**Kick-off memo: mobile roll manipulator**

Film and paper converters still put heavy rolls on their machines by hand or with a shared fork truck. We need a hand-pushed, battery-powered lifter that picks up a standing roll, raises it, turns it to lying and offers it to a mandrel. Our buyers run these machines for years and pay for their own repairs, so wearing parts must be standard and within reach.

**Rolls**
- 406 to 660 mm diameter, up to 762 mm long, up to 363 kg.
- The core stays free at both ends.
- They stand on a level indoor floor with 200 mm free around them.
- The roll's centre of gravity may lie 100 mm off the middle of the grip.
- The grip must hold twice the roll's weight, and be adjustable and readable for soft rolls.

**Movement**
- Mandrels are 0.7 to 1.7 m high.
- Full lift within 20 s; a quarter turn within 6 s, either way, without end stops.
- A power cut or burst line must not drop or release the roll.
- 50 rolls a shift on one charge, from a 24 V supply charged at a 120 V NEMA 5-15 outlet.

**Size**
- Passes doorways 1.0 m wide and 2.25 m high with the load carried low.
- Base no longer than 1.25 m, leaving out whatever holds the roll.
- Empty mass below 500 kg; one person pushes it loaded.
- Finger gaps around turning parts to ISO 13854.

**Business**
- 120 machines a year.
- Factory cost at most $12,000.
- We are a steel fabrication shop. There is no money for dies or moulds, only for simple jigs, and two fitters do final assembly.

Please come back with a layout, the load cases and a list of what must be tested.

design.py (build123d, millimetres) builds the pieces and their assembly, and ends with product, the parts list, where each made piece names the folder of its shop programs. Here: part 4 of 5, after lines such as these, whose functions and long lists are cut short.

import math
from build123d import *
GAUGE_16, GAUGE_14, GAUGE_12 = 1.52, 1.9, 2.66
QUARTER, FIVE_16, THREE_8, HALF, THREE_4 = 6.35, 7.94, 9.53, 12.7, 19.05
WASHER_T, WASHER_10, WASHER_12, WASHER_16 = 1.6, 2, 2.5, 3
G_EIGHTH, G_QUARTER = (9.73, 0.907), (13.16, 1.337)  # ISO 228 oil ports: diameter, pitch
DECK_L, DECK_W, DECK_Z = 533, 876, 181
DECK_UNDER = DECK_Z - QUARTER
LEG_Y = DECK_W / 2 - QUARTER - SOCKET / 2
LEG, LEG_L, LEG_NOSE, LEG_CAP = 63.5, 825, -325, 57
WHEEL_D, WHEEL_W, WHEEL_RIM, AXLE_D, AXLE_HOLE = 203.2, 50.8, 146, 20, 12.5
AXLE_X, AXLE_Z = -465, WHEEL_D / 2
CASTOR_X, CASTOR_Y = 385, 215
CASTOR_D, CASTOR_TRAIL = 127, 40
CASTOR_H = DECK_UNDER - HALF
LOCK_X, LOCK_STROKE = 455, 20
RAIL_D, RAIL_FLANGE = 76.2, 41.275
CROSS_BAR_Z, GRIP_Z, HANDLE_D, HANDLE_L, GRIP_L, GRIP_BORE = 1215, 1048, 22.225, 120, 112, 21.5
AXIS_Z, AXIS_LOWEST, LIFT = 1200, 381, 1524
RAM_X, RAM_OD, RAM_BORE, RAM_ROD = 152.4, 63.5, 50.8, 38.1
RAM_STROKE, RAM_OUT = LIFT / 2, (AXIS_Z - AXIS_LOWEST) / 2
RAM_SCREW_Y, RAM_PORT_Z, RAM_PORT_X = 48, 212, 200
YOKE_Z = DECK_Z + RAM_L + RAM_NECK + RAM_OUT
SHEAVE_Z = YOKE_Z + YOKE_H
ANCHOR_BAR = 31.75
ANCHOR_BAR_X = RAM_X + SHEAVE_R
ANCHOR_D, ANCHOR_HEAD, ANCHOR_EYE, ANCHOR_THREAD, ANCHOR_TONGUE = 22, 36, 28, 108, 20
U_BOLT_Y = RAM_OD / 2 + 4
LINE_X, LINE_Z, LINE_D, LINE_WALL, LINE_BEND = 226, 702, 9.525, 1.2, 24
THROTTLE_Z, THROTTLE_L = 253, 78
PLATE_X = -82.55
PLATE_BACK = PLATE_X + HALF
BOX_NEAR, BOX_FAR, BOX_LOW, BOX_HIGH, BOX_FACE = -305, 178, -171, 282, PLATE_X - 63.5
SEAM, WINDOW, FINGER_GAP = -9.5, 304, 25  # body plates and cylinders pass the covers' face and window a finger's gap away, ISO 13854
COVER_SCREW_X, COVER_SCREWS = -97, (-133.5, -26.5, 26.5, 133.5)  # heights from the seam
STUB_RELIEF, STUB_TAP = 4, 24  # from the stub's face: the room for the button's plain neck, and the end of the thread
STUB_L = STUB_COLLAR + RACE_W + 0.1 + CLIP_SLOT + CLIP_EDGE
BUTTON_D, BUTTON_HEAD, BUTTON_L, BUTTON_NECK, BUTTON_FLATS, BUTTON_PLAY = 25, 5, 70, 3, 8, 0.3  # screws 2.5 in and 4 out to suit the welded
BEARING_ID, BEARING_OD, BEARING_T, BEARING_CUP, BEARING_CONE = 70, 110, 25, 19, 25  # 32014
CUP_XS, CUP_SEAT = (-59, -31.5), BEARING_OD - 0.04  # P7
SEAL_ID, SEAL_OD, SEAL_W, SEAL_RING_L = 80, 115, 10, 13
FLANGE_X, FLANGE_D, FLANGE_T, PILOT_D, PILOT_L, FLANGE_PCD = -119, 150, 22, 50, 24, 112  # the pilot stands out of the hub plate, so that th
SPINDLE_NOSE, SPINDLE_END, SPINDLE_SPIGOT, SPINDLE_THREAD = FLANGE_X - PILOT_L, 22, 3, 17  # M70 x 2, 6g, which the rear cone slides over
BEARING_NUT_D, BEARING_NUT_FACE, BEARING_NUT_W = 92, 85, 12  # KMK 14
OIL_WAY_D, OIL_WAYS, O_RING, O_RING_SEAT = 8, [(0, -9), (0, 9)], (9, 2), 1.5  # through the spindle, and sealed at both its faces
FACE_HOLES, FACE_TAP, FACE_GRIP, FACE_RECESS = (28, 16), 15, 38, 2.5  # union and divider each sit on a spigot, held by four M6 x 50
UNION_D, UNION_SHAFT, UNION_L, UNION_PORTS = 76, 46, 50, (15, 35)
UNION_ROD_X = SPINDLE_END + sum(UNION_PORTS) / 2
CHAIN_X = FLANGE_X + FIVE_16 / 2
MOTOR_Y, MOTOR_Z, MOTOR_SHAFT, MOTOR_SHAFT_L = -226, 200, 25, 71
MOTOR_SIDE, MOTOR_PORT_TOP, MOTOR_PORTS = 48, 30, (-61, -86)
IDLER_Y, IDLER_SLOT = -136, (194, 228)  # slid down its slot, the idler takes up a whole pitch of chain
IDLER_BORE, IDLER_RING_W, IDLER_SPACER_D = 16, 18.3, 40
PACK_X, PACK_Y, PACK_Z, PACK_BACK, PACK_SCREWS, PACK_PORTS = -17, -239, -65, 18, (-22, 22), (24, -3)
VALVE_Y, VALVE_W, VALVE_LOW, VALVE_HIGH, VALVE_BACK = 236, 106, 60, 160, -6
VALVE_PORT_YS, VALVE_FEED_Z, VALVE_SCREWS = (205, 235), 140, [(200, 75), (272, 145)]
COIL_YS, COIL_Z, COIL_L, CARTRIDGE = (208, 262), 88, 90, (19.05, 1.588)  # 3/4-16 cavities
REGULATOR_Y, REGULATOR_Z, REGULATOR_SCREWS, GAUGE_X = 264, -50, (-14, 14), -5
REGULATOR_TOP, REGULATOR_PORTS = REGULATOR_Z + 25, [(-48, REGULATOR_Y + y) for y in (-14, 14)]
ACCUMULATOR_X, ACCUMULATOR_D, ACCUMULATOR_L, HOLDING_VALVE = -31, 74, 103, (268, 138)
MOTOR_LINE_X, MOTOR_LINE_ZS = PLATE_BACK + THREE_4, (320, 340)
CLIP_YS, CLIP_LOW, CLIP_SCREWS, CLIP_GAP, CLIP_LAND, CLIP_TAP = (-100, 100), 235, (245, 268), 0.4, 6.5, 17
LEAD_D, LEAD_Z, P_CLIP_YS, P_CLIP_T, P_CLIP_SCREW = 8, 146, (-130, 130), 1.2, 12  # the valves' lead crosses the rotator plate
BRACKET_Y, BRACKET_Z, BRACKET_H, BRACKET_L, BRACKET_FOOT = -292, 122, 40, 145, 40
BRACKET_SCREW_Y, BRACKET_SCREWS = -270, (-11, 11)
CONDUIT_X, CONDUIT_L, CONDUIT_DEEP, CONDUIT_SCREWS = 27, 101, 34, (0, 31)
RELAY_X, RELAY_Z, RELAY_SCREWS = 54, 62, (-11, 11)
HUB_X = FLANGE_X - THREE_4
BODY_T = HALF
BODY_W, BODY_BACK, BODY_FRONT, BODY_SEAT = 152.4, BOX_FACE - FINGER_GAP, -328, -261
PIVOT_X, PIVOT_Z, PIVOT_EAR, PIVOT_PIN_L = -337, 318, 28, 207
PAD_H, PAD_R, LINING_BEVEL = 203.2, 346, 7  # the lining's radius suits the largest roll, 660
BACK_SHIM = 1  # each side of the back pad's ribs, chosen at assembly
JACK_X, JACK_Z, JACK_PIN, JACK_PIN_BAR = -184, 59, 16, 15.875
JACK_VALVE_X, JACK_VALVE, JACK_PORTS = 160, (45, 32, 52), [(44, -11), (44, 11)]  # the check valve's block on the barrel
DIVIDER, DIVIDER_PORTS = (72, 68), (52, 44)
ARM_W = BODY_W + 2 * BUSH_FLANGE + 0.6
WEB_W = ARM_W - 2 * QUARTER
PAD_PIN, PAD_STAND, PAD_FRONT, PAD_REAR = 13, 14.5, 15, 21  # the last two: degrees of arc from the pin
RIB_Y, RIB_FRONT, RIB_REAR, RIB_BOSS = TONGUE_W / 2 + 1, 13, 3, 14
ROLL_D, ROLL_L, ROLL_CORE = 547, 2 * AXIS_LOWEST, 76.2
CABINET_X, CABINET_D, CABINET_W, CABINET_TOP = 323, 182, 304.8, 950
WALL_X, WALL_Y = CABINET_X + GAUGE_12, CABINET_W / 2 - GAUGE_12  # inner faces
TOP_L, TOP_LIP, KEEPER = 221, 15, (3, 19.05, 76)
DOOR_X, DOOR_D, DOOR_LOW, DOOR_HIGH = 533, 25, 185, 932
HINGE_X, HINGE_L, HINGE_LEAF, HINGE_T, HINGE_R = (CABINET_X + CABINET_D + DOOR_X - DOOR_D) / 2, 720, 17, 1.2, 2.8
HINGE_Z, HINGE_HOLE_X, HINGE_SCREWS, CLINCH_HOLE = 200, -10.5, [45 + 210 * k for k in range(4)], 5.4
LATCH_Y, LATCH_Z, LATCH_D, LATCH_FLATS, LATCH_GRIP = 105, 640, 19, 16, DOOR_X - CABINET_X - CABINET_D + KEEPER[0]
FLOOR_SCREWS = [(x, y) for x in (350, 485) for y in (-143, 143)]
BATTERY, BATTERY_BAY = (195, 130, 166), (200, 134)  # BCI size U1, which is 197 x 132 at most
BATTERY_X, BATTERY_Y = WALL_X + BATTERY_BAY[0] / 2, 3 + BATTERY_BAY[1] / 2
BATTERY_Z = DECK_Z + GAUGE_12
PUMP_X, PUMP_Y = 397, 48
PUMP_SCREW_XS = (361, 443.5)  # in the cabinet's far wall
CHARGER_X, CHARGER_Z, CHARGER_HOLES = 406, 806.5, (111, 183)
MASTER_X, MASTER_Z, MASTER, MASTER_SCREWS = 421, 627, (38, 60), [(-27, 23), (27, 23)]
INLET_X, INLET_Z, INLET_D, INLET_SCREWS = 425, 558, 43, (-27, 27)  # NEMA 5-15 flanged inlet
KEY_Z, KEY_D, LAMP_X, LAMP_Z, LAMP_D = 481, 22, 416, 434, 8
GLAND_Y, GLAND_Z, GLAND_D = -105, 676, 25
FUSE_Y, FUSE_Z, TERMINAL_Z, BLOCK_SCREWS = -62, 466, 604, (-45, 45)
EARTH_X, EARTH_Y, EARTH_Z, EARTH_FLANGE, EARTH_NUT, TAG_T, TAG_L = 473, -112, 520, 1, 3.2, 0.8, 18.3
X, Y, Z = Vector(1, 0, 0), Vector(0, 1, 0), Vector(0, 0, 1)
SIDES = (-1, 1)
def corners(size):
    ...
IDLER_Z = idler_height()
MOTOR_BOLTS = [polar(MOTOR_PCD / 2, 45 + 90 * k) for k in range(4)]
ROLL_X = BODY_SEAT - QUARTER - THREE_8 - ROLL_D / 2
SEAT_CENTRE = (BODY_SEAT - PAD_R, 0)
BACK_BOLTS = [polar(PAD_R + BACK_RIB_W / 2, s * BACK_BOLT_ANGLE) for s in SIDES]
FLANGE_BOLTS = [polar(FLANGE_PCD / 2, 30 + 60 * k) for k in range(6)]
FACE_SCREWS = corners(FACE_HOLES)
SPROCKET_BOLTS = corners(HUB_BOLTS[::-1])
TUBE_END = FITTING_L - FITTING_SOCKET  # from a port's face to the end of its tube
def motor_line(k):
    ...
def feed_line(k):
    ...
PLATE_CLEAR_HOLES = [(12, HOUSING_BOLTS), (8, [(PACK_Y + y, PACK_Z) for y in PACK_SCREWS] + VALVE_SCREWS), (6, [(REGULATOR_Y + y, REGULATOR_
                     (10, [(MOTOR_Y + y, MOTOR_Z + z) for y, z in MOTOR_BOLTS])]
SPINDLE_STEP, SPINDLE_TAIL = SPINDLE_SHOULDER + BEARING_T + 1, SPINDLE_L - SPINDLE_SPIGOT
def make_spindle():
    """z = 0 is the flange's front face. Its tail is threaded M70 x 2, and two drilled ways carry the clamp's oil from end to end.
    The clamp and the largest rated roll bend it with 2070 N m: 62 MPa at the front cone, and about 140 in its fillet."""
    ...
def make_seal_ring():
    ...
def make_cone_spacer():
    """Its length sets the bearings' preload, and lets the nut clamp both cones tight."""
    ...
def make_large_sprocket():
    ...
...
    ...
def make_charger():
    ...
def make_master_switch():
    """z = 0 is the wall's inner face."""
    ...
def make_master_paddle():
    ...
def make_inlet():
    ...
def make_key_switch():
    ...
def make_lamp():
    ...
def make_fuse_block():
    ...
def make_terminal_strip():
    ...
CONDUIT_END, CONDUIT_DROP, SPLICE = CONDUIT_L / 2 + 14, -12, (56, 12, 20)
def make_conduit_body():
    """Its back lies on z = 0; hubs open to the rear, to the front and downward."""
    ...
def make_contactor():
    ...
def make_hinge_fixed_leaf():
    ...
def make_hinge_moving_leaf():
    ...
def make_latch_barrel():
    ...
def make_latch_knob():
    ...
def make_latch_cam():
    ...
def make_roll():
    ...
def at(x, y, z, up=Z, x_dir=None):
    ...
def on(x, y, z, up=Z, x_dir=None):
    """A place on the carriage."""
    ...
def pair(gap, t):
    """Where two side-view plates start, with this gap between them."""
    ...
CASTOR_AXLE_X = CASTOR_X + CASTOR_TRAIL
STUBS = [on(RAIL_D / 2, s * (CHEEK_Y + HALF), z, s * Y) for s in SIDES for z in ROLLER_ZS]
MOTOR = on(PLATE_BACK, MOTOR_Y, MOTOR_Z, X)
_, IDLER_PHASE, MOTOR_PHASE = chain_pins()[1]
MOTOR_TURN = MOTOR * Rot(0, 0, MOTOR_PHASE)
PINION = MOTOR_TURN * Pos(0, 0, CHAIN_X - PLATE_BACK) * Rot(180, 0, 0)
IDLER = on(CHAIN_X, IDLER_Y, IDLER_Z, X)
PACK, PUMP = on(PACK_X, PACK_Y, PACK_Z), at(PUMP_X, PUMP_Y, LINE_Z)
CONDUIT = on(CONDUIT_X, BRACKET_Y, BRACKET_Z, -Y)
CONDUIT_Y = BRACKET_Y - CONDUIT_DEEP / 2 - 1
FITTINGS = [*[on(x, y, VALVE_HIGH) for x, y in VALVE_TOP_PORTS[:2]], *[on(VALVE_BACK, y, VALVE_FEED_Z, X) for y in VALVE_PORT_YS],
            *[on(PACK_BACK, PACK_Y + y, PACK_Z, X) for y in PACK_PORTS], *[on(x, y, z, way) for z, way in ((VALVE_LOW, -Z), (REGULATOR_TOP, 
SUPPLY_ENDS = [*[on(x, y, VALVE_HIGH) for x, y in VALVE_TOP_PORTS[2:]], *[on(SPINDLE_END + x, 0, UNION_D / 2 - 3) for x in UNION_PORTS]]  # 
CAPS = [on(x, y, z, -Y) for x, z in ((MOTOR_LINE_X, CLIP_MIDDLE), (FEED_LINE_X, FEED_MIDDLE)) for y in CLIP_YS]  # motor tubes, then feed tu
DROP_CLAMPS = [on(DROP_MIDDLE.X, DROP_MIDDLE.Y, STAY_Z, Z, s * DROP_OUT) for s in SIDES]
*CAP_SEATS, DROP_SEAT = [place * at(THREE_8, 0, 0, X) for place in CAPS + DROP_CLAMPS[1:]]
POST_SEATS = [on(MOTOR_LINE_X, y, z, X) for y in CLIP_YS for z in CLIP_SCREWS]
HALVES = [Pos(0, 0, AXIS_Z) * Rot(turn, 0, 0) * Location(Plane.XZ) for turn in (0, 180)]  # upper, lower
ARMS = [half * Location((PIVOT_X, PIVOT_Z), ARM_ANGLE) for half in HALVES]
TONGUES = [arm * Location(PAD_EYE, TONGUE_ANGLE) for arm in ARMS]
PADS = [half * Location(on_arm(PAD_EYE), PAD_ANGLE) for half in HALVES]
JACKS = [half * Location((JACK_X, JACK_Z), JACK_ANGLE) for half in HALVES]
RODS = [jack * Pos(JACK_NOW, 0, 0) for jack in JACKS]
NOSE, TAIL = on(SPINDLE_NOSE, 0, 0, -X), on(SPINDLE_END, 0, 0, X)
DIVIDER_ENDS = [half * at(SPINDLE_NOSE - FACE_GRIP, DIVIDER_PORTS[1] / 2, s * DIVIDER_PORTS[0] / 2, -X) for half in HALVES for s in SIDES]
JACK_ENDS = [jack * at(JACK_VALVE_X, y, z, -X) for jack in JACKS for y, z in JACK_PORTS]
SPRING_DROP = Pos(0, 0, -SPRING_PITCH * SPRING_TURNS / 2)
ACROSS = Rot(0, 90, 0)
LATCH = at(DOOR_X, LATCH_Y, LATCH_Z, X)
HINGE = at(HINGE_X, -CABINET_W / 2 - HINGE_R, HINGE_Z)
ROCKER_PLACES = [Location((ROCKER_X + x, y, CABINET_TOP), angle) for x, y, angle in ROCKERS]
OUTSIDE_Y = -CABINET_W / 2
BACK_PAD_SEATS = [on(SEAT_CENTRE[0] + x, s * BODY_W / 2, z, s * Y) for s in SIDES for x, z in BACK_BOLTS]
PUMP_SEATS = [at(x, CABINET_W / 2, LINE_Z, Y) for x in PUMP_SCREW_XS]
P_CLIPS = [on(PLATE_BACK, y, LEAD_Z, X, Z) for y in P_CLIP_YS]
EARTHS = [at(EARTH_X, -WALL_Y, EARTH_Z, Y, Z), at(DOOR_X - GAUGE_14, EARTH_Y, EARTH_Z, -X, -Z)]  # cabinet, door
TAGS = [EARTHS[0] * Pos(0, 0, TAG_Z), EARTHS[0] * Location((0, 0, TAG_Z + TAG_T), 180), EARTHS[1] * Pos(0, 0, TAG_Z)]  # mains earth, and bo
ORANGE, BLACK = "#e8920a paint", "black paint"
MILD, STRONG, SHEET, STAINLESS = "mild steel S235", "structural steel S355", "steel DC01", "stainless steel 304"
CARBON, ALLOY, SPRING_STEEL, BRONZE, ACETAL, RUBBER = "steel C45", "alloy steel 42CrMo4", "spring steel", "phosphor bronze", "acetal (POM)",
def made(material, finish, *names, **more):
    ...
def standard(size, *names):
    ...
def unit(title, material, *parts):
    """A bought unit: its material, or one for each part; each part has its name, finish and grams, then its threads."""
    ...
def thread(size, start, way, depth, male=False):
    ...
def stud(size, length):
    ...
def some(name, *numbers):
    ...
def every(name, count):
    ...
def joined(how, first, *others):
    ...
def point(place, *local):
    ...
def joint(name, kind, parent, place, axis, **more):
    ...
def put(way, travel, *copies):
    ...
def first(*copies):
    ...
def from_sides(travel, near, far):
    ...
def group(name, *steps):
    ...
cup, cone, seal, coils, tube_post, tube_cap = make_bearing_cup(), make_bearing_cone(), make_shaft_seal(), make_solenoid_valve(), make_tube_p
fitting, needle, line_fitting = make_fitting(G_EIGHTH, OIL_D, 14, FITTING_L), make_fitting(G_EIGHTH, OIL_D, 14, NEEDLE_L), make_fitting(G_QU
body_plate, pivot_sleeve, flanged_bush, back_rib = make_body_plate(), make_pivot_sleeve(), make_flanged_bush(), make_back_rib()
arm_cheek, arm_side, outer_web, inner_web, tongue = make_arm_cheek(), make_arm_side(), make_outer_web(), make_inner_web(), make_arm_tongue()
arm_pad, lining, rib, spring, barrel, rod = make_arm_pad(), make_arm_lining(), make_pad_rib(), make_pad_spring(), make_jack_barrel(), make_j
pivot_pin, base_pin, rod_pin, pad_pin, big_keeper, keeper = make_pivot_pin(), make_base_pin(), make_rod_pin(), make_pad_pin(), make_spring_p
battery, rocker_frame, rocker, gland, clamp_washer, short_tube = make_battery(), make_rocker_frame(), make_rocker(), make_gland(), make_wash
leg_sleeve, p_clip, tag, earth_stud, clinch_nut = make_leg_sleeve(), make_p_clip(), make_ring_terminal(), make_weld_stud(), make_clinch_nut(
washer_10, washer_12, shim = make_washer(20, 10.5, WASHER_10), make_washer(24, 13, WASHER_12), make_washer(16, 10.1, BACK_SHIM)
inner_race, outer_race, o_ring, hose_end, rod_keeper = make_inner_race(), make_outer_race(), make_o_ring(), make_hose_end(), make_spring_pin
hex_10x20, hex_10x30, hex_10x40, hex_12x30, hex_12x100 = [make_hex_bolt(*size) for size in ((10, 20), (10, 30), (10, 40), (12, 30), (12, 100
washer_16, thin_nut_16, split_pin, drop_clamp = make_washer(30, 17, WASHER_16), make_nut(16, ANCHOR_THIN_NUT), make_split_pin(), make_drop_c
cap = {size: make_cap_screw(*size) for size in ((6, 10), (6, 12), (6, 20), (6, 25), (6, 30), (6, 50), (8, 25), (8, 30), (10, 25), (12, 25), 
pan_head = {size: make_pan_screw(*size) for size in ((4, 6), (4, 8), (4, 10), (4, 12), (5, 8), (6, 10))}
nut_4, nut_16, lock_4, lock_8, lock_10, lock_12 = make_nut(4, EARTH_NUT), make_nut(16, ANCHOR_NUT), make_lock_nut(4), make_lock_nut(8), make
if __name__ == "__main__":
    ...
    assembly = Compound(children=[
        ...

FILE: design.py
        on(FLANGE_X, 0, 0, X) * make_spindle(),  # Spindle-1
        on(CUP_XS[0] - BEARING_T + BEARING_CONE, 0, 0, X) * make_cone_spacer(),  # Cone spacer-1
        on(CUP_XS[1] + BEARING_T, 0, 0, X) * make_seal_ring(),  # Seal ring-1
        on(CUP_XS[1] + BEARING_T + SEAL_RING_L, 0, 0, X) * make_bearing_nut(),  # Bearing nut-1
        *[end * Pos(x, y, O_RING_SEAT / 2) * o_ring for end in (TAIL, NOSE) for x, y in OIL_WAYS],  # O-ring
        TAIL * make_union_rotor(),  # Union rotor-1
        TAIL * make_union_body(),  # Union body-1
        *[TAIL * Pos(x, y, FACE_GRIP) * cap[6, 50] for x, y in FACE_SCREWS],  # Union screw
        on(UNION_ROD_X, 0, 10 - UNION_D / 2) * shank(8, 80),  # Torque rod-1
        MOTOR * make_orbit_motor(),  # Rotation motor-1
        MOTOR * make_motor_brake(),  # Motor brake-1
        MOTOR * make_motor_valve(),  # Motor valve-1
        MOTOR_TURN * make_motor_shaft(),  # Motor shaft-1
        MOTOR_TURN * at(MOTOR_SHAFT / 2 - 4, 0, MOTOR_KEY_Z, X, Z) * make_key(),  # Key-1
        PINION * make_motor_sprocket(),  # Motor sprocket-1
        PINION * at(0, MOTOR_SHAFT / 2 + 10, SET_SCREW_Z, Y) * make_set_screw(6, 10),  # Set screw-1
        *[on(PLATE_X, y, z, -X) * cap[10, 25] for y, z in PLATE_CLEAR_HOLES[3][1]],  # Motor screw
        IDLER * Rot(0, 0, IDLER_PHASE) * make_idler_sprocket(),  # Idler sprocket-1
        IDLER * make_idler_bearing(),  # Idler bearing-1
        IDLER * Pos(0, 0, IDLER_RING_W / 2) * make_idler_spacer(),  # Idler spacer-1
        IDLER * at(0, 0, -IDLER_RING_W / 2, -Z) * make_hex_bolt(16, 80),  # Idler bolt-1
        on(PLATE_BACK, IDLER_Y, IDLER_Z, X) * make_washer(50, 17, WASHER_16),  # Idler washer-1
        on(PLATE_BACK + WASHER_16, IDLER_Y, IDLER_Z, X) * make_lock_nut(16),  # Idler nut-1
        on(CHAIN_X, 0, 0, X) * make_drive_chain(),  # Drive chain-1
        on(BOX_FACE, (BOX_NEAR + BOX_FAR) / 2, SEAM, X) * make_upper_cover(),  # Upper cover-1
        on(BOX_FACE, (BOX_NEAR + BOX_FAR) / 2, SEAM, X, -Y) * make_lower_cover(),  # Lower cover-1
        *[on(COVER_SCREW_X, y, SEAM + z, s * Y) * pan_head[5, 8] for y, s in zip((BOX_NEAR, BOX_FAR), SIDES) for z in COVER_SCREWS],  # Cover screw
        PACK * make_pack_manifold(),  # Pack manifold-1
        PACK * make_pack_motor(),  # Pack motor-1
        PACK * make_pack_tank(),  # Pack tank-1
        PACK * Pos(61, -30, -18) * make_pack_cap(),  # Pack cap-1
        *[on(PLATE_X, y, z, -X) * cap[8, 25] for y, z in PLATE_CLEAR_HOLES[1][1]],  # Block screw
        on(0, 0, 0) * make_valve_block(),  # Valve block-1
        *[on(VALVE_BACK, y, COIL_Z, X) * coils for y in COIL_YS],  # Solenoid valve
        on(PLATE_BACK, REGULATOR_Y, REGULATOR_Z) * make_regulator(),  # Regulator-1
        on(GAUGE_X, REGULATOR_Y, REGULATOR_TOP) * make_gauge(),  # Gauge-1
        on(ACCUMULATOR_X, REGULATOR_Y - 25, REGULATOR_Z, -Y) * make_accumulator(),  # Accumulator-1
        *[on(PLATE_X, y, z, -X) * cap[6, 25] for y, z in PLATE_CLEAR_HOLES[2][1]],  # Regulator screw
        *[place * fitting for place in FITTINGS],  # Tube fitting
        *[on(MOTOR_LINE_X, MOTOR_Y + y, MOTOR_Z + MOTOR_PORT_TOP) * needle for y in MOTOR_PORTS],  # Needle valve
        on(*motor_line(0)[0]) * make_motor_tube_a(),  # Motor tube A-1
        on(*motor_line(1)[0]) * make_motor_tube_b(),  # Motor tube B-1
        on(*feed_line(0)[0]) * make_pressure_tube(),  # Pressure tube-1
        on(*feed_line(1)[0]) * make_return_tube(),  # Return tube-1
        *[on(x, y, REGULATOR_TOP + TUBE_END) * short_tube for x, y in REGULATOR_PORTS],  # Regulator tube
        *[on(PLATE_BACK, y, CLIP_MIDDLE, -Y) * tube_post for y in CLIP_YS],  # Tube post
        *[place * tube_cap for place in CAPS],  # Tube cap
        *[place * drop_clamp for place in DROP_CLAMPS],  # Drop clamp
        *[place * clamp_washer for place in (*CAP_SEATS, *POST_SEATS, DROP_SEAT)],  # Tube clamp washer
        *[place * Pos(0, 0, WASHER_T) * cap[6, 25] for place in CAP_SEATS],  # Tube cap screw
        *[place * Pos(0, 0, WASHER_T) * cap[6, 30] for place in POST_SEATS],  # Tube post screw
        DROP_SEAT * Pos(0, 0, WASHER_T) * cap[6, 30],  # Drop clamp screw-1
        on(PLATE_BACK, BRACKET_Y, BRACKET_Z, Y) * make_junction_bracket(),  # Junction bracket-1
        *[on(PLATE_BACK + GAUGE_12, BRACKET_SCREW_Y, BRACKET_Z + z, X) * cap[6, 12] for z in BRACKET_SCREWS],  # Bracket screw
        CONDUIT * make_conduit_body(),  # Conduit body-1
        on(RELAY_X, BRACKET_Y, RELAY_Z, -Y) * make_contactor(),  # Contactor-1
        *[on(x, BRACKET_Y + GAUGE_12, z, Y) * pan_head[5, 8] for x, z in [(CONDUIT_X + x, BRACKET_Z) for x in CONDUIT_SCREWS] + [(RELAY_X + x, RELAY_Z) for x in RELAY_SCREWS]],  # Junction screw
        *[place * gland for place in (on(CONDUIT_X + CONDUIT_END, CONDUIT_Y, BRACKET_Z, X), at(CABINET_X, GLAND_Y, GLAND_Z, -X))],  # Cable gland
        *[place * p_clip for place in P_CLIPS],  # Lead clip
        *[place * Pos(P_CLIP_SCREW, 0, 2 * P_CLIP_T) * pan_head[4, 8] for place in P_CLIPS],  # Lead clip screw

        on(HUB_X, 0, 0, X) * make_hub_plate(),  # Hub plate-1
        on(HUB_X, 0, 0, -X) * make_chain_guard(),  # Chain guard-1
        *[on(HUB_X, y, z, -X) * cap[12, 40] for y, z in FLANGE_BOLTS],  # Hub screw
        on(FLANGE_X, 0, 0, X) * make_large_sprocket(),  # Large sprocket-1
        *[on(HUB_X, y, z, -X) * hex_10x40 for y, z in SPROCKET_BOLTS],  # Sprocket bolt
        *[on(FLANGE_X + FIVE_16, y, z, X) * lock_10 for y, z in SPROCKET_BOLTS],  # Sprocket nut
        *[on(0, y, 0, -Y) * body_plate for y in pair(BODY_W - 2 * BODY_T, BODY_T)],  # Body plate
        *[half * Pos(PIVOT_X, PIVOT_Z, -BODY_W / 2) * pivot_sleeve for half in HALVES],  # Pivot sleeve
        *[half * at(PIVOT_X, PIVOT_Z, s * BODY_W / 2, s * Z) * flanged_bush for half in HALVES for s in SIDES],  # Flanged bush
        NOSE * make_flow_divider(),  # Flow divider-1
        *[NOSE * Pos(x, y, FACE_GRIP) * cap[6, 50] for x, y in FACE_SCREWS],  # Divider screw
        *[place * hose_end for place in DIVIDER_ENDS + JACK_ENDS + SUPPLY_ENDS],  # Hose end
        on(SEAT_CENTRE[0], 0, 0, -Y) * make_back_pad(),  # Back pad-1
        on(SEAT_CENTRE[0], 0, 0, -Y) * make_back_lining(),  # Back lining-1
        *[on(SEAT_CENTRE[0], y, 0, -Y) * back_rib for y in pair(BODY_W - 2 * (BODY_T + BACK_SHIM + HALF), HALF)],  # Back rib
        *[on(SEAT_CENTRE[0] + x, s * (BODY_W / 2 - BODY_T), z, -s * Y) * shim for s in SIDES for x, z in BACK_BOLTS],  # Back pad shim
        *[place * washer_10 for place in BACK_PAD_SEATS],  # Back pad washer
        *[place * Pos(0, 0, WASHER_10) * hex_10x30 for place in BACK_PAD_SEATS],  # Back pad bolt
        *[arm * Pos(0, 0, -z) * arm_cheek for arm in ARMS for z in pair(ARM_W, THREE_8)],  # Arm cheek
        *[arm * Pos(0, 0, -z) * arm_side for arm in ARMS for z in pair(WEB_W, QUARTER)],  # Arm side
        *[arm * outer_web for arm in ARMS],  # Outer web
        *[arm * inner_web for arm in ARMS],  # Inner web
        *[place * Rot(90, 0, 0) * tongue for place in TONGUES],  # Arm tongue
        *[arm * pivot_pin for arm in ARMS],  # Pivot pin
        *[arm * Pos(0, 0, s * PIVOT_KEEP) * ACROSS * big_keeper for arm in ARMS for s in SIDES],  # Pivot cross pin
        *[place * Pos(0, -PAD_R - PAD_STAND) * arm_pad for place in PADS],  # Arm pad
        *[place * Pos(0, -PAD_R - PAD_STAND) * lining for place in PADS],  # Arm lining
        *[place * Pos(0, 0, -z) * rib for place in PADS for z in pair(2 * RIB_Y, THREE_8)],  # Pad rib
        *[place * pad_pin for place in PADS],  # Pad pin
        *[place * Pos(0, 0, s * PAD_KEEP) * ACROSS * keeper for place in PADS for s in SIDES],  # Pad cross pin
        *[place * SPRING_DROP * spring for place in TONGUES],  # Pad spring
        *[jack * barrel for jack in JACKS],  # Clamp cylinder
        *[place * rod for place in RODS],  # Clamp rod
        *[half * Location((JACK_X, JACK_Z), 90) * base_pin for half in HALVES],  # Base pin
        *[half * Location((JACK_X, JACK_Z, s * JACK_KEEP), 90) * ACROSS * keeper for half in HALVES for s in SIDES],  # Base cross pin
        *[place * rod_pin for place in RODS],  # Rod pin
        *[place * Pos(0, 0, ROD_KEEP) * ACROSS * rod_keeper for place in RODS],  # Rod cross pin
        on(ROLL_X, 0, 0, Y) * make_roll(),  # Roll-1

        at(CABINET_X, 0, DECK_Z, X) * make_cabinet_shell(),  # Cabinet shell-1
        at(WALL_X, 0, DECK_Z) * make_cabinet_floor(),  # Cabinet floor-1
        at(CABINET_X, 0, CABINET_TOP, -Z) * make_cabinet_top(),  # Cabinet top-1
        at(CABINET_X + CABINET_D - KEEPER[0] / 2, WALL_Y - KEEPER[1] / 2, LATCH_Z) * make_latch_keeper(),  # Latch keeper-1
        *[at(x, y, BATTERY_Z) * cap[6, 10] for x, y in FLOOR_SCREWS],  # Floor screw
        at(DOOR_X, 0, DOOR_LOW, -X, -Y) * make_cabinet_door(),  # Cabinet door-1
        HINGE * make_hinge_fixed_leaf(),  # Hinge fixed leaf-1
        HINGE * make_hinge_moving_leaf(),  # Hinge moving leaf-1
        *[at(HINGE_X + HINGE_HOLE_X, OUTSIDE_Y - HINGE_T, HINGE_Z + z, -Y) * pan_head[4, 6] for z in HINGE_SCREWS],  # Hinge screw
        *[at(HINGE_X + HINGE_HOLE_X, -WALL_Y, HINGE_Z + z, Y) * clinch_nut for z in HINGE_SCREWS],  # Hinge nut
        LATCH * make_latch_barrel(),  # Latch barrel-1
        LATCH * make_latch_knob(),  # Latch knob-1
        LATCH * Pos(0, 0, -LATCH_GRIP) * make_latch_cam(),  # Latch cam-1
        LATCH * at(0, 0, -LATCH_GRIP - 2, -Z) * pan_head[5, 8],  # Latch screw-1
        LATCH * Pos(0, 0, -GAUGE_14 - 4) * make_nut(LATCH_D, 4, 22),  # Latch nut-1
        *[at(BATTERY_X, s * BATTERY_Y, BATTERY_Z) * battery for s in SIDES],  # Battery
        at(BATTERY_X, 0, BATTERY_Z + BATTERY[2] + GAUGE_12, -Z) * make_battery_bar(),  # Battery bar-1
        at(BATTERY_X, 0, DECK_UNDER + 190.5) * shank(6, 190),  # Battery rod-1
        at(BATTERY_X, 0, BATTERY_Z + BATTERY[2] + GAUGE_12) * make_lock_nut(6),  # Battery nut-1
        PUMP * make_lift_manifold(),  # Lift manifold-1
        PUMP * make_lift_motor(),  # Lift motor-1
        PUMP * make_lift_tank(),  # Lift tank-1
        *[place * washer_10 for place in PUMP_SEATS],  # Pump washer
        *[place * Pos(0, 0, WASHER_10) * hex_10x20 for place in PUMP_SEATS],  # Pump bolt
        at(CHARGER_X, -WALL_Y, CHARGER_Z, Y) * make_charger(),  # Charger-1
        *[at(x, OUTSIDE_Y, z, -Y) * pan_head[5, 8] for x, z in CHARGER_SCREWS],  # Charger screw
        at(MASTER_X, -WALL_Y, MASTER_Z, -Y) * make_master_switch(),  # Master switch-1
        at(MASTER_X, -WALL_Y, MASTER_Z, -Y) * make_master_paddle(),  # Master paddle-1
        *[at(MASTER_X + x, OUTSIDE_Y, MASTER_Z + z, -Y) * pan_head[4, 10] for x, z in MASTER_SCREWS],  # Master screw
        at(INLET_X, OUTSIDE_Y, INLET_Z, -Y) * make_inlet(),  # Charging inlet-1
        *[at(INLET_X, OUTSIDE_Y - 3, INLET_Z + z, -Y) * pan_head[4, 12] for z in INLET_SCREWS],  # Inlet screw
        *[at(INLET_X, -WALL_Y, INLET_Z + z, Y) * lock_4 for z in INLET_SCREWS],  # Inlet nut
        at(INLET_X, OUTSIDE_Y, KEY_Z, -Y) * make_key_switch(),  # Key switch-1
        at(INLET_X, -WALL_Y, KEY_Z, Y) * make_nut(KEY_D, 4, 27),  # Key switch nut-1
        at(LAMP_X, OUTSIDE_Y, LAMP_Z, -Y) * make_lamp(),  # Charge lamp-1
        at(LAMP_X, -WALL_Y, LAMP_Z, Y) * make_nut(LAMP_D, 2, 10),  # Lamp nut-1
        at(WALL_X, GLAND_Y, GLAND_Z, X) * make_nut(GLAND_D, 6, 32),  # Gland nut-1
        at(WALL_X, FUSE_Y, FUSE_Z, X) * make_fuse_block(),  # Fuse block-1
        at(WALL_X, FUSE_Y, TERMINAL_Z, X) * make_terminal_strip(),  # Terminal strip-1
        *[at(CABINET_X, FUSE_Y, z + k, -X) * pan_head[5, 8] for z in (FUSE_Z, TERMINAL_Z) for k in BLOCK_SCREWS],  # Terminal screw
        *[place * earth_stud for place in EARTHS],  # Earth stud
        *[place * Pos(0, 0, EARTH_FLANGE) * nut_4 for place in EARTHS],  # Earth nut
        *[place * tag for place in TAGS],  # Ring terminal
        *[place * Pos(0, 0, TAG_T) * lock_4 for place in TAGS[1:]],  # Earth lock nut
        *[place * rocker_frame for place in ROCKER_PLACES],  # Rocker switch
        *[place * rocker for place in ROCKER_PLACES[:3]],  # White rocker
        ROCKER_PLACES[3] * rocker,  # Red rocker-1
    ])

    HALF_NAMES, WHEEL_NAMES = ("upper", "lower"), ("near", "far")
    pieces = {
        **made(MILD, ORANGE, "Deck", threads=[thread(6, (0, BATTERY_X, 0), Z, QUARTER)]),
        **made(MILD, ORANGE, "Leg socket", "Cross beam", "Castor pad", "Floor lock pad", "Leg", "Fork plate", "Mast post", "Low tie", "Anchor bar", "Cylinder saddle", "Band side", "Band back",
               "Brace stub", "Handle", "Guard tab", "Yoke base", "Yoke side", "Rotator plate", "Carriage cheek", "Chain shelf", "Carriage tie",
               "Cover rail", "Tube stay", "Hub plate", "Pivot sleeve", "Back pad", "Back rib", "Arm cheek", "Arm side", "Outer web", "Inner web", "Arm tongue", "Arm pad",
               "Pad rib", "Latch keeper"),
        **made(STRONG, ORANGE, "Mast rail", "Brace upright", "Brace slant", "Cross bar", "Body plate"),
        **made(STRONG, ORANGE, "Roller stub", threads=[thread(12, (0, 0, STUB_L - STUB_RELIEF), -Z, STUB_TAP - STUB_RELIEF)]),
        **made(BRONZE, "bronze", "Thrust button", threads=[thread(12, (0, 0, BUTTON_HEAD + BUTTON_L), -Z, BUTTON_L - BUTTON_NECK, True)]),
        **made(SHEET, ORANGE, "Leg cap", "Mast guard", "Upper cover", "Lower cover", "Chain guard", "Cabinet shell", "Cabinet floor", "Cabinet top", "Cabinet door", "Battery bar"),
        **made(SHEET, BLACK, "Junction bracket"),
        **made(STRONG, "zinc steel", "Stop block"),
        **made(CARBON, "zinc steel", "Axle sleeve", "Leg sleeve", "Sheave", "Idler spacer"),
        **made(CARBON, "blackened steel", "Mast roller", "Bearing housing", "Cone spacer", "Seal ring", "Large sprocket"),
        **made(ALLOY, "zinc steel", "Sheave pin", "Pivot pin", "Base pin", "Rod pin", "Pad pin"),
        **made(ALLOY, "zinc steel", "Chain anchor", threads=[thread(16, (0, 0, -ANCHOR_THREAD), Z, ANCHOR_THREAD - 4, True)]),
        **made(ALLOY, "blackened steel", "Spindle", threads=[thread((BEARING_ID, 2), (0, 0, SPINDLE_TAIL), -Z, SPINDLE_THREAD, True)]),
        **made(STAINLESS, "stainless steel", "Lift tube", "Motor tube A", "Motor tube B", "Pressure tube", "Return tube", "Regulator tube"),
        **made(ACETAL, "black plastic", "Tube post", "Tube cap", "Drop clamp"),
        **made(RUBBER, "#e6e0cf rubber", "Back lining", "Arm lining"),
        **made(SPRING_STEEL, "steel", "Pad spring", flexible=True),

        # Screws in tapped holes are set with medium-strength threadlocker; nuts have nylon inserts, or are jammed in pairs.
        # The chain hangs at each end on a full nut, with a thin nut jammed against it and a split pin under both.
        **standard("ISO4017 M16x80", "Idler bolt"),
        **standard("ISO4017 M12x100", "Leg bolt"),
        **standard("ISO4017 M12x30", "Axle bolt"),
        **standard("ISO7380 M10x40", "Castor bolt"),
        **standard("ISO4017 M10x20", "Floor lock bolt", "Pump bolt"),
        **standard("ISO4017 M10x30", "Back pad bolt"),
        **standard("ISO4017 M10x40", "Sprocket bolt"),
        **standard("ISO4762 M12x40", "Yoke screw", "Hub screw"),
        **standard("ISO4762 M12x25", "Housing screw"),
        **standard("ISO4762 M10x25", "Motor screw"),
        **standard("ISO4762 M8x30", "Stop screw"),
        **standard("ISO4762 M8x25", "Block screw"),
        **standard("ISO4762 M6x20", "Cylinder screw"),
        **standard("ISO4762 M6x30", "Tube post screw", "Drop clamp screw"),
        **standard("ISO4762 M6x25", "Regulator screw", "Tube cap screw"),
        **standard("ISO4762 M6x50", "Divider screw", "Union screw"),
        **standard("ISO4762 M6x12", "Bracket screw"),
        **standard("ISO4762 M6x10", "Floor screw"),
        **standard("ISO7045 M6x10", "Guard screw"),
        **standard("ISO7045 M5x8", "Cover screw", "Junction screw", "Charger screw", "Terminal screw", "Latch screw"),
        **standard("ISO7045 M4x12", "Inlet screw"),
        **standard("ISO7045 M4x10", "Master screw"),
        **standard("ISO7045 M4x8", "Lead clip screw"),
        **standard("ISO4026 M6x10", "Set screw"),
        **standard("ISO7045 M4x6", "Hinge screw"),
        **standard("ROD M8x80", "Torque rod"),
        **standard("ROD M6x190", "Battery rod"),
        **standard("ISO4032 M16", "Anchor nut"),
        **standard("ISO4032 M4", "Earth nut"),
        **standard("CLINCH M4", "Hinge nut"),
        **standard("ISO4035 M16", "Anchor lock nut"),
        **standard("ISO4035 M12", "Button nut"),
        **standard("ISO7040 M16", "Idler nut"),
        **standard("ISO7040 M12", "Leg nut"),
        **standard("ISO7040 M10", "Sprocket nut", "Castor nut"),
        **standard("ISO7040 M8", "U bolt nut"),
        **standard("ISO7040 M6", "Battery nut"),
        **standard("ISO10511 M4", "Inlet nut", "Earth lock nut"),
        **standard("ISO7089 M16", "Anchor washer"),
        **standard("ISO7089 M12", "Axle washer"),
        **standard("ISO7089 M10", "Castor washer", "Back pad washer", "Pump washer"),

        "O-ring": {"bought": "ORING 9x2", "material": "rubber NBR"},
        **unit("button head screw ISO 7380 M12 x 30, 10.9", ALLOY, ("Axle screw", "zinc steel", 34, stud(12, 30))),
        **unit("shim ring 10 x 16 x 1, steel, DIN 988", SHEET, ("Back pad shim", "steel", 1)),
        **unit("straight cone-head grease nipple with M6 thread", MILD, ("Grease nipple", "zinc steel", 3, stud(6, 5.5))),
        **unit("weld stud M4 x 12, ISO 13918 PT, steel 4.8, copper plated", MILD, ("Earth stud", "copper", 1.3, thread(4, (0, 0, 12), -Z, 12 - EARTH_FLANGE, True))),
        **unit("penny washer M6 x 25", MILD, ("Guard washer", "zinc steel", 5)),
        **unit("large washer ISO 7093 M6", MILD, ("Tube clamp washer", "zinc steel", 3)),
        **unit("large washer ISO 7093 M16", MILD, ("Idler washer", "zinc steel", 41)),
        **unit("opened split pin ISO1234 3.2 x 20, in 12 mm pin, zinc-plated steel", MILD, ("Anchor split pin", "zinc steel", 1.3)),
        **unit("U-bolt M8 for 63.5 pipe", MILD, ("U bolt", "zinc steel", 110, *[thread(8, (ANCHOR_BAR_X + ANCHOR_BAR / 2 + 12 - RAM_X, s * U_BOLT_Y, 0), -X, 30, True) for s in SIDES])),
        **unit("slotted spring pin ISO 8752 6 x 40, heavy duty", SPRING_STEEL, ("Pivot cross pin", "blackened steel", 6)),
        **unit("slotted spring pin ISO 8752 4 x 26, heavy duty", SPRING_STEEL, *[(f"{name} cross pin", "blackened steel", 2) for name in ("Pad", "Base")]),
        **unit("slotted spring pin ISO 8752 4 x 45, heavy duty", SPRING_STEEL, ("Rod cross pin", "blackened steel", 3)),
        **unit("slotted spring pin ISO 8752 10 x 60, heavy duty", SPRING_STEEL, ("Chain keeper", "blackened steel", 23)),
        **unit("shaft circlip DIN 471 25 x 1.2, groove 23.9 x 1.3", SPRING_STEEL, ("Circlip", "blackened steel", 2)),
        **unit("parallel key DIN6885 A 8 x 7 x 25, steel C45", CARBON, ("Key", "steel", 10)),
        **unit("wrapped composite bush 25 x 28 x 25", "steel, bronze and PTFE", ("Bush", "steel", 23)),
        **unit("flanged composite bush 25 x 28 x 21.5, flange 35", "steel, bronze and PTFE", ("Flanged bush", "steel", 24)),
        **unit("double-row ball bearing 3005-2RS, 25 x 47 x 16", "bearing steel 100Cr6", ("Roller inner race", "ground steel", 55), ("Roller outer race", "ground steel", 55)),
        **unit("taper roller bearing 32014, 70 x 110 x 25", "bearing steel 100Cr6", ("Bearing cup", "ground steel", 250), ("Bearing cone", "ground steel", 570)),
        **unit("rotary shaft seal 80 x 115 x 10, type A, nbr", "rubber NBR", ("Shaft seal", "black rubber", 70)),
        **unit("bearing lock nut KMK 14, M70 x 2", CARBON, ("Bearing nut", "steel", 240, thread((BEARING_ID, 2), (0, 0, 0), Z, BEARING_NUT_W))),

        **unit("wheel 203 x 51, polyurethane on cast iron, 20 mm roller bearing, 680 kg", ("cast iron", "polyurethane"), ("Wheel hub", "#9a9da0 paint", 3000), ("Wheel tread", "black rubber", 950)),
        **unit("swivel castor, top plate 102 x 114, 127 x 51 polyurethane, 450 kg", (MILD, MILD, "cast iron"), ("Castor plate", "zinc steel", 850), ("Castor fork", "zinc steel", 750), ("Castor wheel", "black rubber", 1500)),
        **unit("floor brake for 162 high castors, with sprung foot, return spring and over-centre pedal", MILD, ("Floor lock", "zinc steel", 1200), ("Floor lock foot", "zinc steel", 1100)),
        **unit("hand grip 22.2 x 112", "rubber", ("Grip", "black rubber", 55)),
        **unit("connecting link for ANSI 60 roller chain", ALLOY, ("Lift chain link", "blackened steel", 40)),
        **unit("roller chain ISO 606 10B-1, 76 links", ALLOY, ("Drive chain", "blackened steel", 1150)),
        **unit("sprocket 10B-1, 13 teeth, bore 25 with keyway, hardened", CARBON, ("Motor sprocket", "blackened steel", 380, thread(6, (0, PINION_HUB / 2, SET_SCREW_Z), -Y, 11))),
        **unit("idler sprocket 10B-1, 15 teeth, hardened, on a sealed ball bearing for an M16 bolt", (CARBON, "bearing steel 100Cr6"), ("Idler sprocket", "blackened steel", 270), ("Idler bearing", "ground steel", 50)),

        **unit("single-acting hydraulic cylinder 50.8/38.1 x 762, 180 bar", STRONG,
               ("Lift cylinder", BLACK, 10100, thread(G_QUARTER, (RAM_PORT_X - RAM_X, 0, RAM_PORT_Z - DECK_Z), -X, 13)), ("Lift rod", "chrome", 8400, thread(12, (0, 0, 0), -Z, 26))),
        **unit("hydraulic cylinder 50/25 x 75 with pilot-operated check valve, cross-tube ends for 16 mm pins, 210 bar", STRONG,
               ("Clamp cylinder", BLACK, 4300, *[thread(G_EIGHTH, (JACK_VALVE_X, y, z), X, 9) for y, z in JACK_PORTS]), ("Clamp rod", "chrome", 3050)),
        **unit("swaged hose end DN4 with swivel nut and G1/8 adapter, 250 bar", MILD, ("Hose end", "zinc steel", 30, stud(G_EIGHTH, 8))),
        **unit("velocity fuse elbow G1/4, shuts at 9 l/min", MILD,
               ("Velocity fuse", "zinc steel", 140, thread(G_QUARTER, (0, 0, 0), -X, 10, True), thread(G_QUARTER, (LINE_X - RAM_PORT_X, 0, THROTTLE_Z - RAM_PORT_Z), -Z, 12))),
        **unit("pressure-compensated flow valve G1/4, 12 l/min", "brass C360", ("Flow valve", "brass", 250, stud(G_QUARTER, 10), thread(G_QUARTER, (0, 0, THROTTLE_L), -Z, 12))),
        **unit("compression fitting 9.5 x G1/4", MILD, ("Lift fitting", "zinc steel", 55, stud(G_QUARTER, 8))),
        **unit("compression fitting 6.35 x G1/8", MILD, ("Tube fitting", "zinc steel", 25, stud(G_EIGHTH, 8))),
        **unit("in-line throttle valve 6.35 x G1/8", MILD, ("Needle valve", "zinc steel", 70, stud(G_EIGHTH, 8))),
        **unit("hydraulic power unit 24 V 1.5 kW, 2.1 cc, with contactor, 6.3 MPa relief, check valve, lowering valve regulated to 6 l/min, 3.5 l tank", ("aluminium 6061-T6", MILD, "HDPE"),
               ("Lift manifold", "aluminium", 2700, thread(G_QUARTER, (WALL_X - PUMP_X, -PUMP_Y, 0), X, 12), *[thread(10, (x - PUMP_X, WALL_Y - PUMP_Y, 0), -Y, 20) for x in PUMP_SCREW_XS]),
               ("Lift motor", BLACK, 8200), ("Lift tank", "white plastic", 3300)),
        **unit("hydraulic power unit 24 V 500 W, 0.8 cc, with 14 MPa relief valve, 0.8 l tank", ("aluminium 6061-T6", MILD, "HDPE", "PA6"),
               ("Pack manifold", "aluminium", 900, *[thread(G_EIGHTH, (PACK_BACK - PACK_X, y, 0), -X, 10) for y in PACK_PORTS], *[thread(8, (PLATE_BACK - PACK_X, y, 0), X, 16) for y in PACK_SCREWS]),
               ("Pack motor", BLACK, 3900), ("Pack tank", "#b4b6b8 plastic", 800), ("Pack cap", "#e6c81e plastic", 10)),
        **unit("hydraulic orbit motor 160 cc with spring-applied 160 N m disc brake, 25 mm shaft, SAE A flange, with counterbalance, brake shuttle and 6.5 MPa cross relief valves",
               ("cast iron", "cast iron", ALLOY, "aluminium 6061-T6"),
               ("Rotation motor", BLACK, 6700, *[thread(10, (x, y, 0), Z, 16) for x, y in MOTOR_BOLTS]), ("Motor brake", BLACK, 1150), ("Motor shaft", "steel", 540),
               ("Motor valve", "aluminium", 350, *[thread(G_EIGHTH, (x, MOTOR_PORT_TOP, THREE_4), -Y, 10) for x in MOTOR_PORTS])),
        **unit("two-passage hydraulic rotary union, flanged rotor with O-ring seats, G1/8 ports, 210 bar", (CARBON, "aluminium 6061-T6"), ("Union rotor", "steel", 600),
               ("Union body", "aluminium", 300, *[thread(G_EIGHTH, (0, UNION_D / 2 - 3, z), -Y, 8.5) for z in UNION_PORTS], thread(8, (0, -UNION_D / 2, sum(UNION_PORTS) / 2), Y, 11))),
        **unit("manifold for two 3/4-16 cartridge valves, with pilot-operated check valve, G1/8 ports", "aluminium 6061-T6",
               ("Valve block", "aluminium", 2100, *[thread(G_EIGHTH, (x, y, VALVE_HIGH), -Z, 9) for x, y in VALVE_TOP_PORTS],
                *[thread(G_EIGHTH, (VALVE_BACK, y, VALVE_FEED_Z), -X, 9) for y in VALVE_PORT_YS], *[thread(8, (PLATE_BACK, y, z), X, 16) for y, z in VALVE_SCREWS],
                *[thread(G_EIGHTH, (x, y, VALVE_LOW), Z, 9) for x, y in REGULATOR_PORTS], *[thread(CARTRIDGE, (VALVE_BACK, y, COIL_Z), -X, 16) for y in COIL_YS])),
        **unit("4/3 solenoid cartridge valve 3/4-16, motor spool, two coils 24 V 20 W", MILD, ("Solenoid valve", BLACK, 560, stud(CARTRIDGE, 12))),
        **unit("pressure reducing valve 20 to 140 bar, with free return", "aluminium 6061-T6",
               ("Regulator", "aluminium", 950, thread(G_QUARTER, (GAUGE_X - PLATE_BACK, 0, 25), -Z, 12), thread(G_QUARTER, (ACCUMULATOR_X - PLATE_BACK, -25, 0), Y, 12),
                *[thread(6, (0, y, 0), X, 15) for y in REGULATOR_SCREWS],
                *[thread(G_EIGHTH, (x - PLATE_BACK, y - REGULATOR_Y, 25), -Z, 9) for x, y in REGULATOR_PORTS])),
        **unit("pressure gauge 63, 0 to 250 bar, G1/4", STAINLESS, ("Gauge", "stainless steel", 210, stud(G_QUARTER, 10))),
        **unit("diaphragm accumulator 0.16 l, 210 bar, G1/4, charged to 18 bar", STRONG, ("Accumulator", BLACK, 800, stud(G_QUARTER, 10))),
        **unit("flow divider, flange mounted with O-ring seats, G1/8 ports, 210 bar", "aluminium 6061-T6",
               ("Flow divider", "aluminium", 650, *[thread(G_EIGHTH, (x, y, FACE_GRIP), -Z, 9) for x, y in corners(DIVIDER_PORTS)])),

        **unit("AGM battery 12 V 35 Ah, size U1", "ABS", ("Battery", "#303234 plastic", 10500)),
        **unit("battery charger 120 V to 24 V 8 A, fused", "aluminium 6063-T6", ("Charger", BLACK, 1900, *[thread(5, (x, y, 0), Z, 10) for x, y in corners(CHARGER_HOLES)])),
        **unit("master disconnect switch 48 V 200 A", "PA6-GF30", ("Master switch", "black plastic", 260, *[thread(4, (x, y, 0), -Z, 8) for x, y in MASTER_SCREWS]), ("Master paddle", "#c8201e plastic", 25)),
        **unit("flanged inlet NEMA 5-15, 125 V 15 A, with covered terminals", "PA6", ("Charging inlet", "white plastic", 70)),
        **unit("key switch 22 mm, 24 V 10 A", "zinc", ("Key switch", "blackened steel", 70, stud((KEY_D, 1), 14))),
        **unit("panel nut M22 x 1", "brass C360", ("Key switch nut", "brass", 8, thread((KEY_D, 1), (0, 0, 0), Z, 4))),
        **unit("pilot lamp M8 x 0.75 with red LED, 24 V", "brass C360", ("Charge lamp", "nickel", 5, stud((LAMP_D, 0.75), 16))),
        **unit("panel nut M8 x 0.75", "brass C360", ("Lamp nut", "nickel", 0.6, thread((LAMP_D, 0.75), (0, 0, 0), Z, 2))),
        **unit("rocker switch 2-pole, momentary both ways, 24 V 20 A", "PA6",
               ("Rocker switch", "chrome", 25), ("White rocker", "white plastic", 5), ("Red rocker", "#c8201e plastic", 5)),
        **unit("fuse block 32 V with fuses 150 A, 40 A, 10 A and 10 A", "PA6-GF30", ("Fuse block", "black plastic", 220, *[thread(5, (0, y, 0), Z, 10) for y in BLOCK_SCREWS])),
        **unit("barrier terminal strip, 12 ways, 50 A", "PA6-GF30", ("Terminal strip", "black plastic", 190, *[thread(5, (0, y, 0), Z, 10) for y in BLOCK_SCREWS])),
        **unit("insulated ring terminal for M4, 2.5 mm2", "copper", ("Ring terminal", "tin", 0.8)),
        **unit("nylon P-clip 8 mm, 10 wide, M4, black", "PA6", ("Lead clip", "black plastic", 0.8)),
        **unit("cable gland M25 x 1.5", "PA6", ("Cable gland", "black plastic", 24, stud((GLAND_D, 1.5), 10))),
        **unit("lock nut M25 x 1.5", "PA6", ("Gland nut", "black plastic", 4, thread((GLAND_D, 1.5), (0, 0, 0), Z, 6))),
        **unit("junction box: conduit body, type T, with cover, cord grips in its small hubs and an 8-way terminal block, 50 A", "aluminium A380",
               ("Conduit body", "#d8d8d4 paint", 230, thread((GLAND_D, 1.5), (CONDUIT_END, 0, CONDUIT_DEEP / 2 + 1), -X, 14), *[thread(5, (x, 0, 0), Z, 7) for x in CONDUIT_SCREWS])),
        **unit("contactor 24 V 80 A", "bakelite", ("Contactor", "black plastic", 210, *[thread(5, (x, 0, 0), Z, 7) for x in RELAY_SCREWS])),
        **unit("piano hinge 34 x 1.2, 720 long, steel", MILD, ("Hinge fixed leaf", ORANGE, 190), ("Hinge moving leaf", ORANGE, 140)),
        **unit("quarter-turn latch 19 x 31 with wing knob and detent", "zinc",
               ("Latch barrel", "chrome", 35, stud((LATCH_D, 1), LATCH_GRIP - 0.2)), ("Latch knob", "chrome", 50, thread(5, (0, 0, -LATCH_GRIP - 2), Z, 11))),
        **unit("latch cam 35, 8 mm square", MILD, ("Latch cam", "zinc steel", 9)),
        **unit("panel nut M19 x 1", "brass C360", ("Latch nut", "zinc steel", 5, thread((LATCH_D, 1), (0, 0, 0), Z, 4))),
        "Roll": {"bought": "roll of film 547 x 762 on a 76.2 core", "material": "HDPE", "finish": "#4e5244 plastic", "grams": 160000, "prop": True},
    }

    bodies = {
        "frame": ["Deck-1"],
        "floor lock": ["Floor lock foot-1"],
        "ram": ["Lift rod-1", "Yoke base-1", *every("Yoke side", 2), "Yoke screw-1", "Sheave pin-1", "Circlip-5", "Chain keeper-1"],
        "sheave": ["Sheave-1", "Bush-1"],
        "lift": ["Rotator plate-1", *every("Carriage cheek", 2), "Chain shelf-1", "Carriage tie-1", *every("Cover rail", 2), *every("Roller stub", 4), *every("Circlip", 4), *every("Thrust button", 4),
                 *every("Button nut", 4), *every("Roller inner race", 4), "Grease nipple-1", "Accumulator-1",
                 "Chain anchor-2", *some("Anchor washer", 3, 4), "Anchor nut-2", *some("Anchor lock nut", 3, 4), "Anchor split pin-2", "Lift chain link-2",
                 "Idler bearing-1", "Idler spacer-1", "Idler bolt-1", "Idler washer-1", "Idler nut-1", "Bearing housing-1", *every("Housing screw", 4), *every("Bearing cup", 2), *every("Shaft seal", 2),
                 "Union body-1", "Torque rod-1", "Rotation motor-1", "Motor brake-1", "Motor valve-1", *every("Motor screw", 4), "Drive chain-1", "Upper cover-1", "Lower cover-1", *every("Cover screw", 8),
                 "Pack manifold-1", "Pack motor-1", "Pack tank-1", "Pack cap-1", *every("Block screw", 4), "Valve block-1", *every("Solenoid valve", 2), "Regulator-1", "Gauge-1",
                 *every("Regulator screw", 2), *every("Tube fitting", 10), *some("Hose end", 9, 10, 11, 12), *every("Needle valve", 2), "Motor tube A-1", "Motor tube B-1", "Pressure tube-1", "Return tube-1",
                 *every("Regulator tube", 2), *every("Tube post", 2), *every("Tube cap", 4), "Tube stay-1", *every("Drop clamp", 2),
                 *every("Tube cap screw", 4), *every("Tube post screw", 4), "Drop clamp screw-1", *every("Tube clamp washer", 9), "Junction bracket-1", *every("Bracket screw", 2),
                 "Conduit body-1", "Contactor-1", *every("Junction screw", 4), "Cable gland-1", *every("Lead clip", 2), *every("Lead clip screw", 2)],
        **{f"roller {k}": [f"Mast roller-{k}", f"Roller outer race-{k}"] for k in range(1, 5)},
        "motor": ["Motor shaft-1", "Key-1", "Motor sprocket-1", "Set screw-1"],
        "idler": ["Idler sprocket-1"],
        "rotate": ["Spindle-1", *every("Bearing cone", 2), "Cone spacer-1", "Seal ring-1", "Bearing nut-1", "Union rotor-1", "Hub plate-1", "Chain guard-1", *every("Hub screw", 6), "Large sprocket-1", *every("Sprocket bolt", 4),
                   *every("Sprocket nut", 4), *every("Body plate", 2), *every("Pivot sleeve", 2), *every("Flanged bush", 4), "Flow divider-1", *every("Divider screw", 4), *every("Union screw", 4),
                   *every("O-ring", 4), *every("Hose end", 4), "Back pad-1", "Back lining-1", *every("Back rib", 2), *every("Back pad shim", 4), *every("Back pad washer", 4), *every("Back pad bolt", 4)],
        "load": ["Roll-1"],
        "door": ["Cabinet door-1", "Hinge moving leaf-1", "Latch barrel-1", "Latch nut-1", "Earth stud-2", "Earth nut-2", "Ring terminal-3", "Earth lock nut-2"],
        "latch": ["Latch knob-1", "Latch cam-1", "Latch screw-1"],
    }
    lowest, roll_out = AXIS_LOWEST - AXIS_Z, ROLL_L / 2 + PAD_H
    joints = [
        joint("lift", "slide", "frame", (RAIL_D / 2, 0, AXIS_Z), Z, range=[lowest, lowest + LIFT], after={"rotate": 90}),  # the arms lie level to go right down
        joint("ram", "slide", "frame", (RAM_X, 0, YOKE_Z), Z, range=[-RAM_OUT, RAM_STROKE - RAM_OUT]),
        joint("sheave", "hinge", "ram", (RAM_X, 0, SHEAVE_Z), Y),
        *[joint(f"roller {k + 1}", "hinge", "lift", point(place), Y) for k, place in enumerate(STUBS)],
        joint("rotate", "hinge", "lift", (CUP_XS[0], 0, AXIS_Z), X),
        joint("motor", "hinge", "lift", point(MOTOR), X),
        joint("idler", "hinge", "lift", point(IDLER), X),
        joint("load", "slide", "rotate", (ROLL_X, 0, AXIS_Z), -Y, range=[0, roll_out], comes_out=True, holds_by=["Arm lining-1", "Roll-1"]),
        joint("floor lock", "slide", "frame", (LOCK_X, 0, CASTOR_H), -Z, range=[0, LOCK_STROKE], holds_by=["Floor lock-1", "Floor lock foot-1"]),
        joint("door", "hinge", "frame", point(HINGE), -Z, range=[0, 140], after={"latch": 90}, holds_by="hand"),
        joint("latch", "hinge", "door", point(LATCH), X, range=[0, 90], holds_by=["Latch barrel-1", "Latch knob-1"]),
    ]
    joins = [
        *joined("weld", "Deck-1", *every("Leg socket", 2), *every("Cross beam", 2), *every("Castor pad", 2), "Floor lock pad-1", *every("Mast rail", 2), *every("Mast post", 2), *every("Brace upright", 2)),
        *joined("weld", "Anchor bar-1", *every("Low tie", 2), "Cylinder saddle-1"),
        *joined("weld", "Cross bar-1", *every("Brace upright", 2)),
        *joined("weld", "Yoke base-1", *every("Yoke side", 2)),
        *joined("weld", "Rotator plate-1", *every("Carriage cheek", 2), "Chain shelf-1", "Carriage tie-1", *every("Cover rail", 2), "Tube stay-1"),
        *joined("weld", "Back pad-1", *every("Back rib", 2)),
        *joined("weld", "Cabinet shell-1", "Cabinet floor-1", "Cabinet top-1", "Latch keeper-1", "Earth stud-1"),
        *joined("weld", "Cabinet door-1", "Hinge moving leaf-1", "Earth stud-2"),
        *joined("press", "Cabinet shell-1", *every("Hinge nut", 4)),
        ["Chain guard-1", "Hub plate-1", "weld"], ["Back lining-1", "Back pad-1", "glue"], ["Bush-1", "Sheave-1", "press"],
        *joined("press", "Bearing housing-1", *every("Bearing cup", 2), *every("Shaft seal", 2)),
        ["Bearing cone-1", "Spindle-1", "press"],
        *[[copy, "Cabinet floor-1", "rests"] for copy in every("Battery", 2)],  # under the bar, which its rod draws down on them
        *joined("press", "Chain keeper-1", *every("Yoke side", 2)),
        *joined("snap", "Cabinet top-1", *every("Rocker switch", 4)),
        *joined("crimp", "Lift tube-1", *every("Lift fitting", 2)),
        *joined("crimp", "Motor tube A-1", "Tube fitting-1", "Needle valve-1"),
        *joined("crimp", "Motor tube B-1", "Tube fitting-2", "Needle valve-2"),
        *joined("crimp", "Regulator tube-1", *some("Tube fitting", 7, 9)),
        *joined("crimp", "Regulator tube-2", *some("Tube fitting", 8, 10)),
        *joined("crimp", "Pressure tube-1", *some("Tube fitting", 3, 5)),
        *joined("crimp", "Return tube-1", *some("Tube fitting", 4, 6)),
        *[[f"Roller outer race-{k}", f"Mast roller-{k}", "press"] for k in range(1, 5)],
    ]
    stops, loops, springs, hoses, drives, leg_steps, arm_steps = [], [], [], [], [], [], []

    for k, s, side in zip((1, 2), SIDES, WHEEL_NAMES):
        both = (2 * k - 1, 2 * k)
        bodies.update({f"{side} wheel": [f"Wheel hub-{k}", f"Wheel tread-{k}"], f"{side} swivel": [f"Castor fork-{k}"], f"{side} castor": [f"Castor wheel-{k}"]})
        joints += [
            joint(f"{side} wheel", "hinge", "frame", (AXLE_X, s * LEG_Y, AXLE_Z), Y),
            joint(f"{side} swivel", "hinge", "frame", (CASTOR_X, s * CASTOR_Y, CASTOR_H), Z),
            joint(f"{side} castor", "hinge", f"{side} swivel", (CASTOR_AXLE_X, s * CASTOR_Y, CASTOR_D / 2), Y),
        ]
        joins += [
            *joined("weld", f"Leg socket-{k}", *every("Cross beam", 2)),
            *joined("weld", f"Leg-{k}", f"Leg cap-{k}", *some("Fork plate", *both)),
            *joined("weld", f"Mast rail-{k}", f"Mast post-{k}", f"Low tie-{k}", *some("Band side", k, k + 2), *some("Guard tab", *range(4 * k - 3, 4 * k + 1))),
            *joined("weld", f"Band back-{k}", *some("Band side", *both)),
            *joined("weld", f"Brace upright-{k}", f"Brace slant-{k}", f"Handle-{k}"),
            *joined("weld", f"Brace stub-{k}", f"Brace slant-{k}", f"Band side-{k + 2}"),
            *joined("weld", f"Carriage cheek-{k}", "Chain shelf-1", "Carriage tie-1", *some("Roller stub", *both)),
            *joined("weld", f"Body plate-{k}", "Hub plate-1", *every("Pivot sleeve", 2)),
            [f"Low tie-{k}", f"Mast post-{k}", "weld"], [f"Grip-{k}", f"Handle-{k}", "press"],
        ]
        leg_steps += [
            group(f"{side} leg", first(f"Leg-{k}"), put(-X, 10, f"Leg cap-{k}"), *from_sides(20, some("Fork plate", both[0]), some("Fork plate", both[1]))),
            put(-X, LEG_L, f"@{side} leg"), put(-s * Y, 85, f"Leg sleeve-{k}"), put(s * Y, 110, f"Leg bolt-{k}"), put(-s * Y, 25, f"Leg nut-{k}"),
            group(f"{side} wheel", first(f"Wheel hub-{k}", f"Wheel tread-{k}"), put(s * Y, 70, f"Axle sleeve-{k}")),
            put(-X, WHEEL_D, f"@{side} wheel"), put(s * Y, 10, f"Axle washer-{k}"), put(s * Y, 35, f"Axle bolt-{k}"), put(-s * Y, 35, f"Axle screw-{k}"),
            put(-Z, 30, f"Castor plate-{k}", f"Castor fork-{k}", f"Castor wheel-{k}"), put(s * Y, GRIP_L, f"Grip-{k}"),
        ]
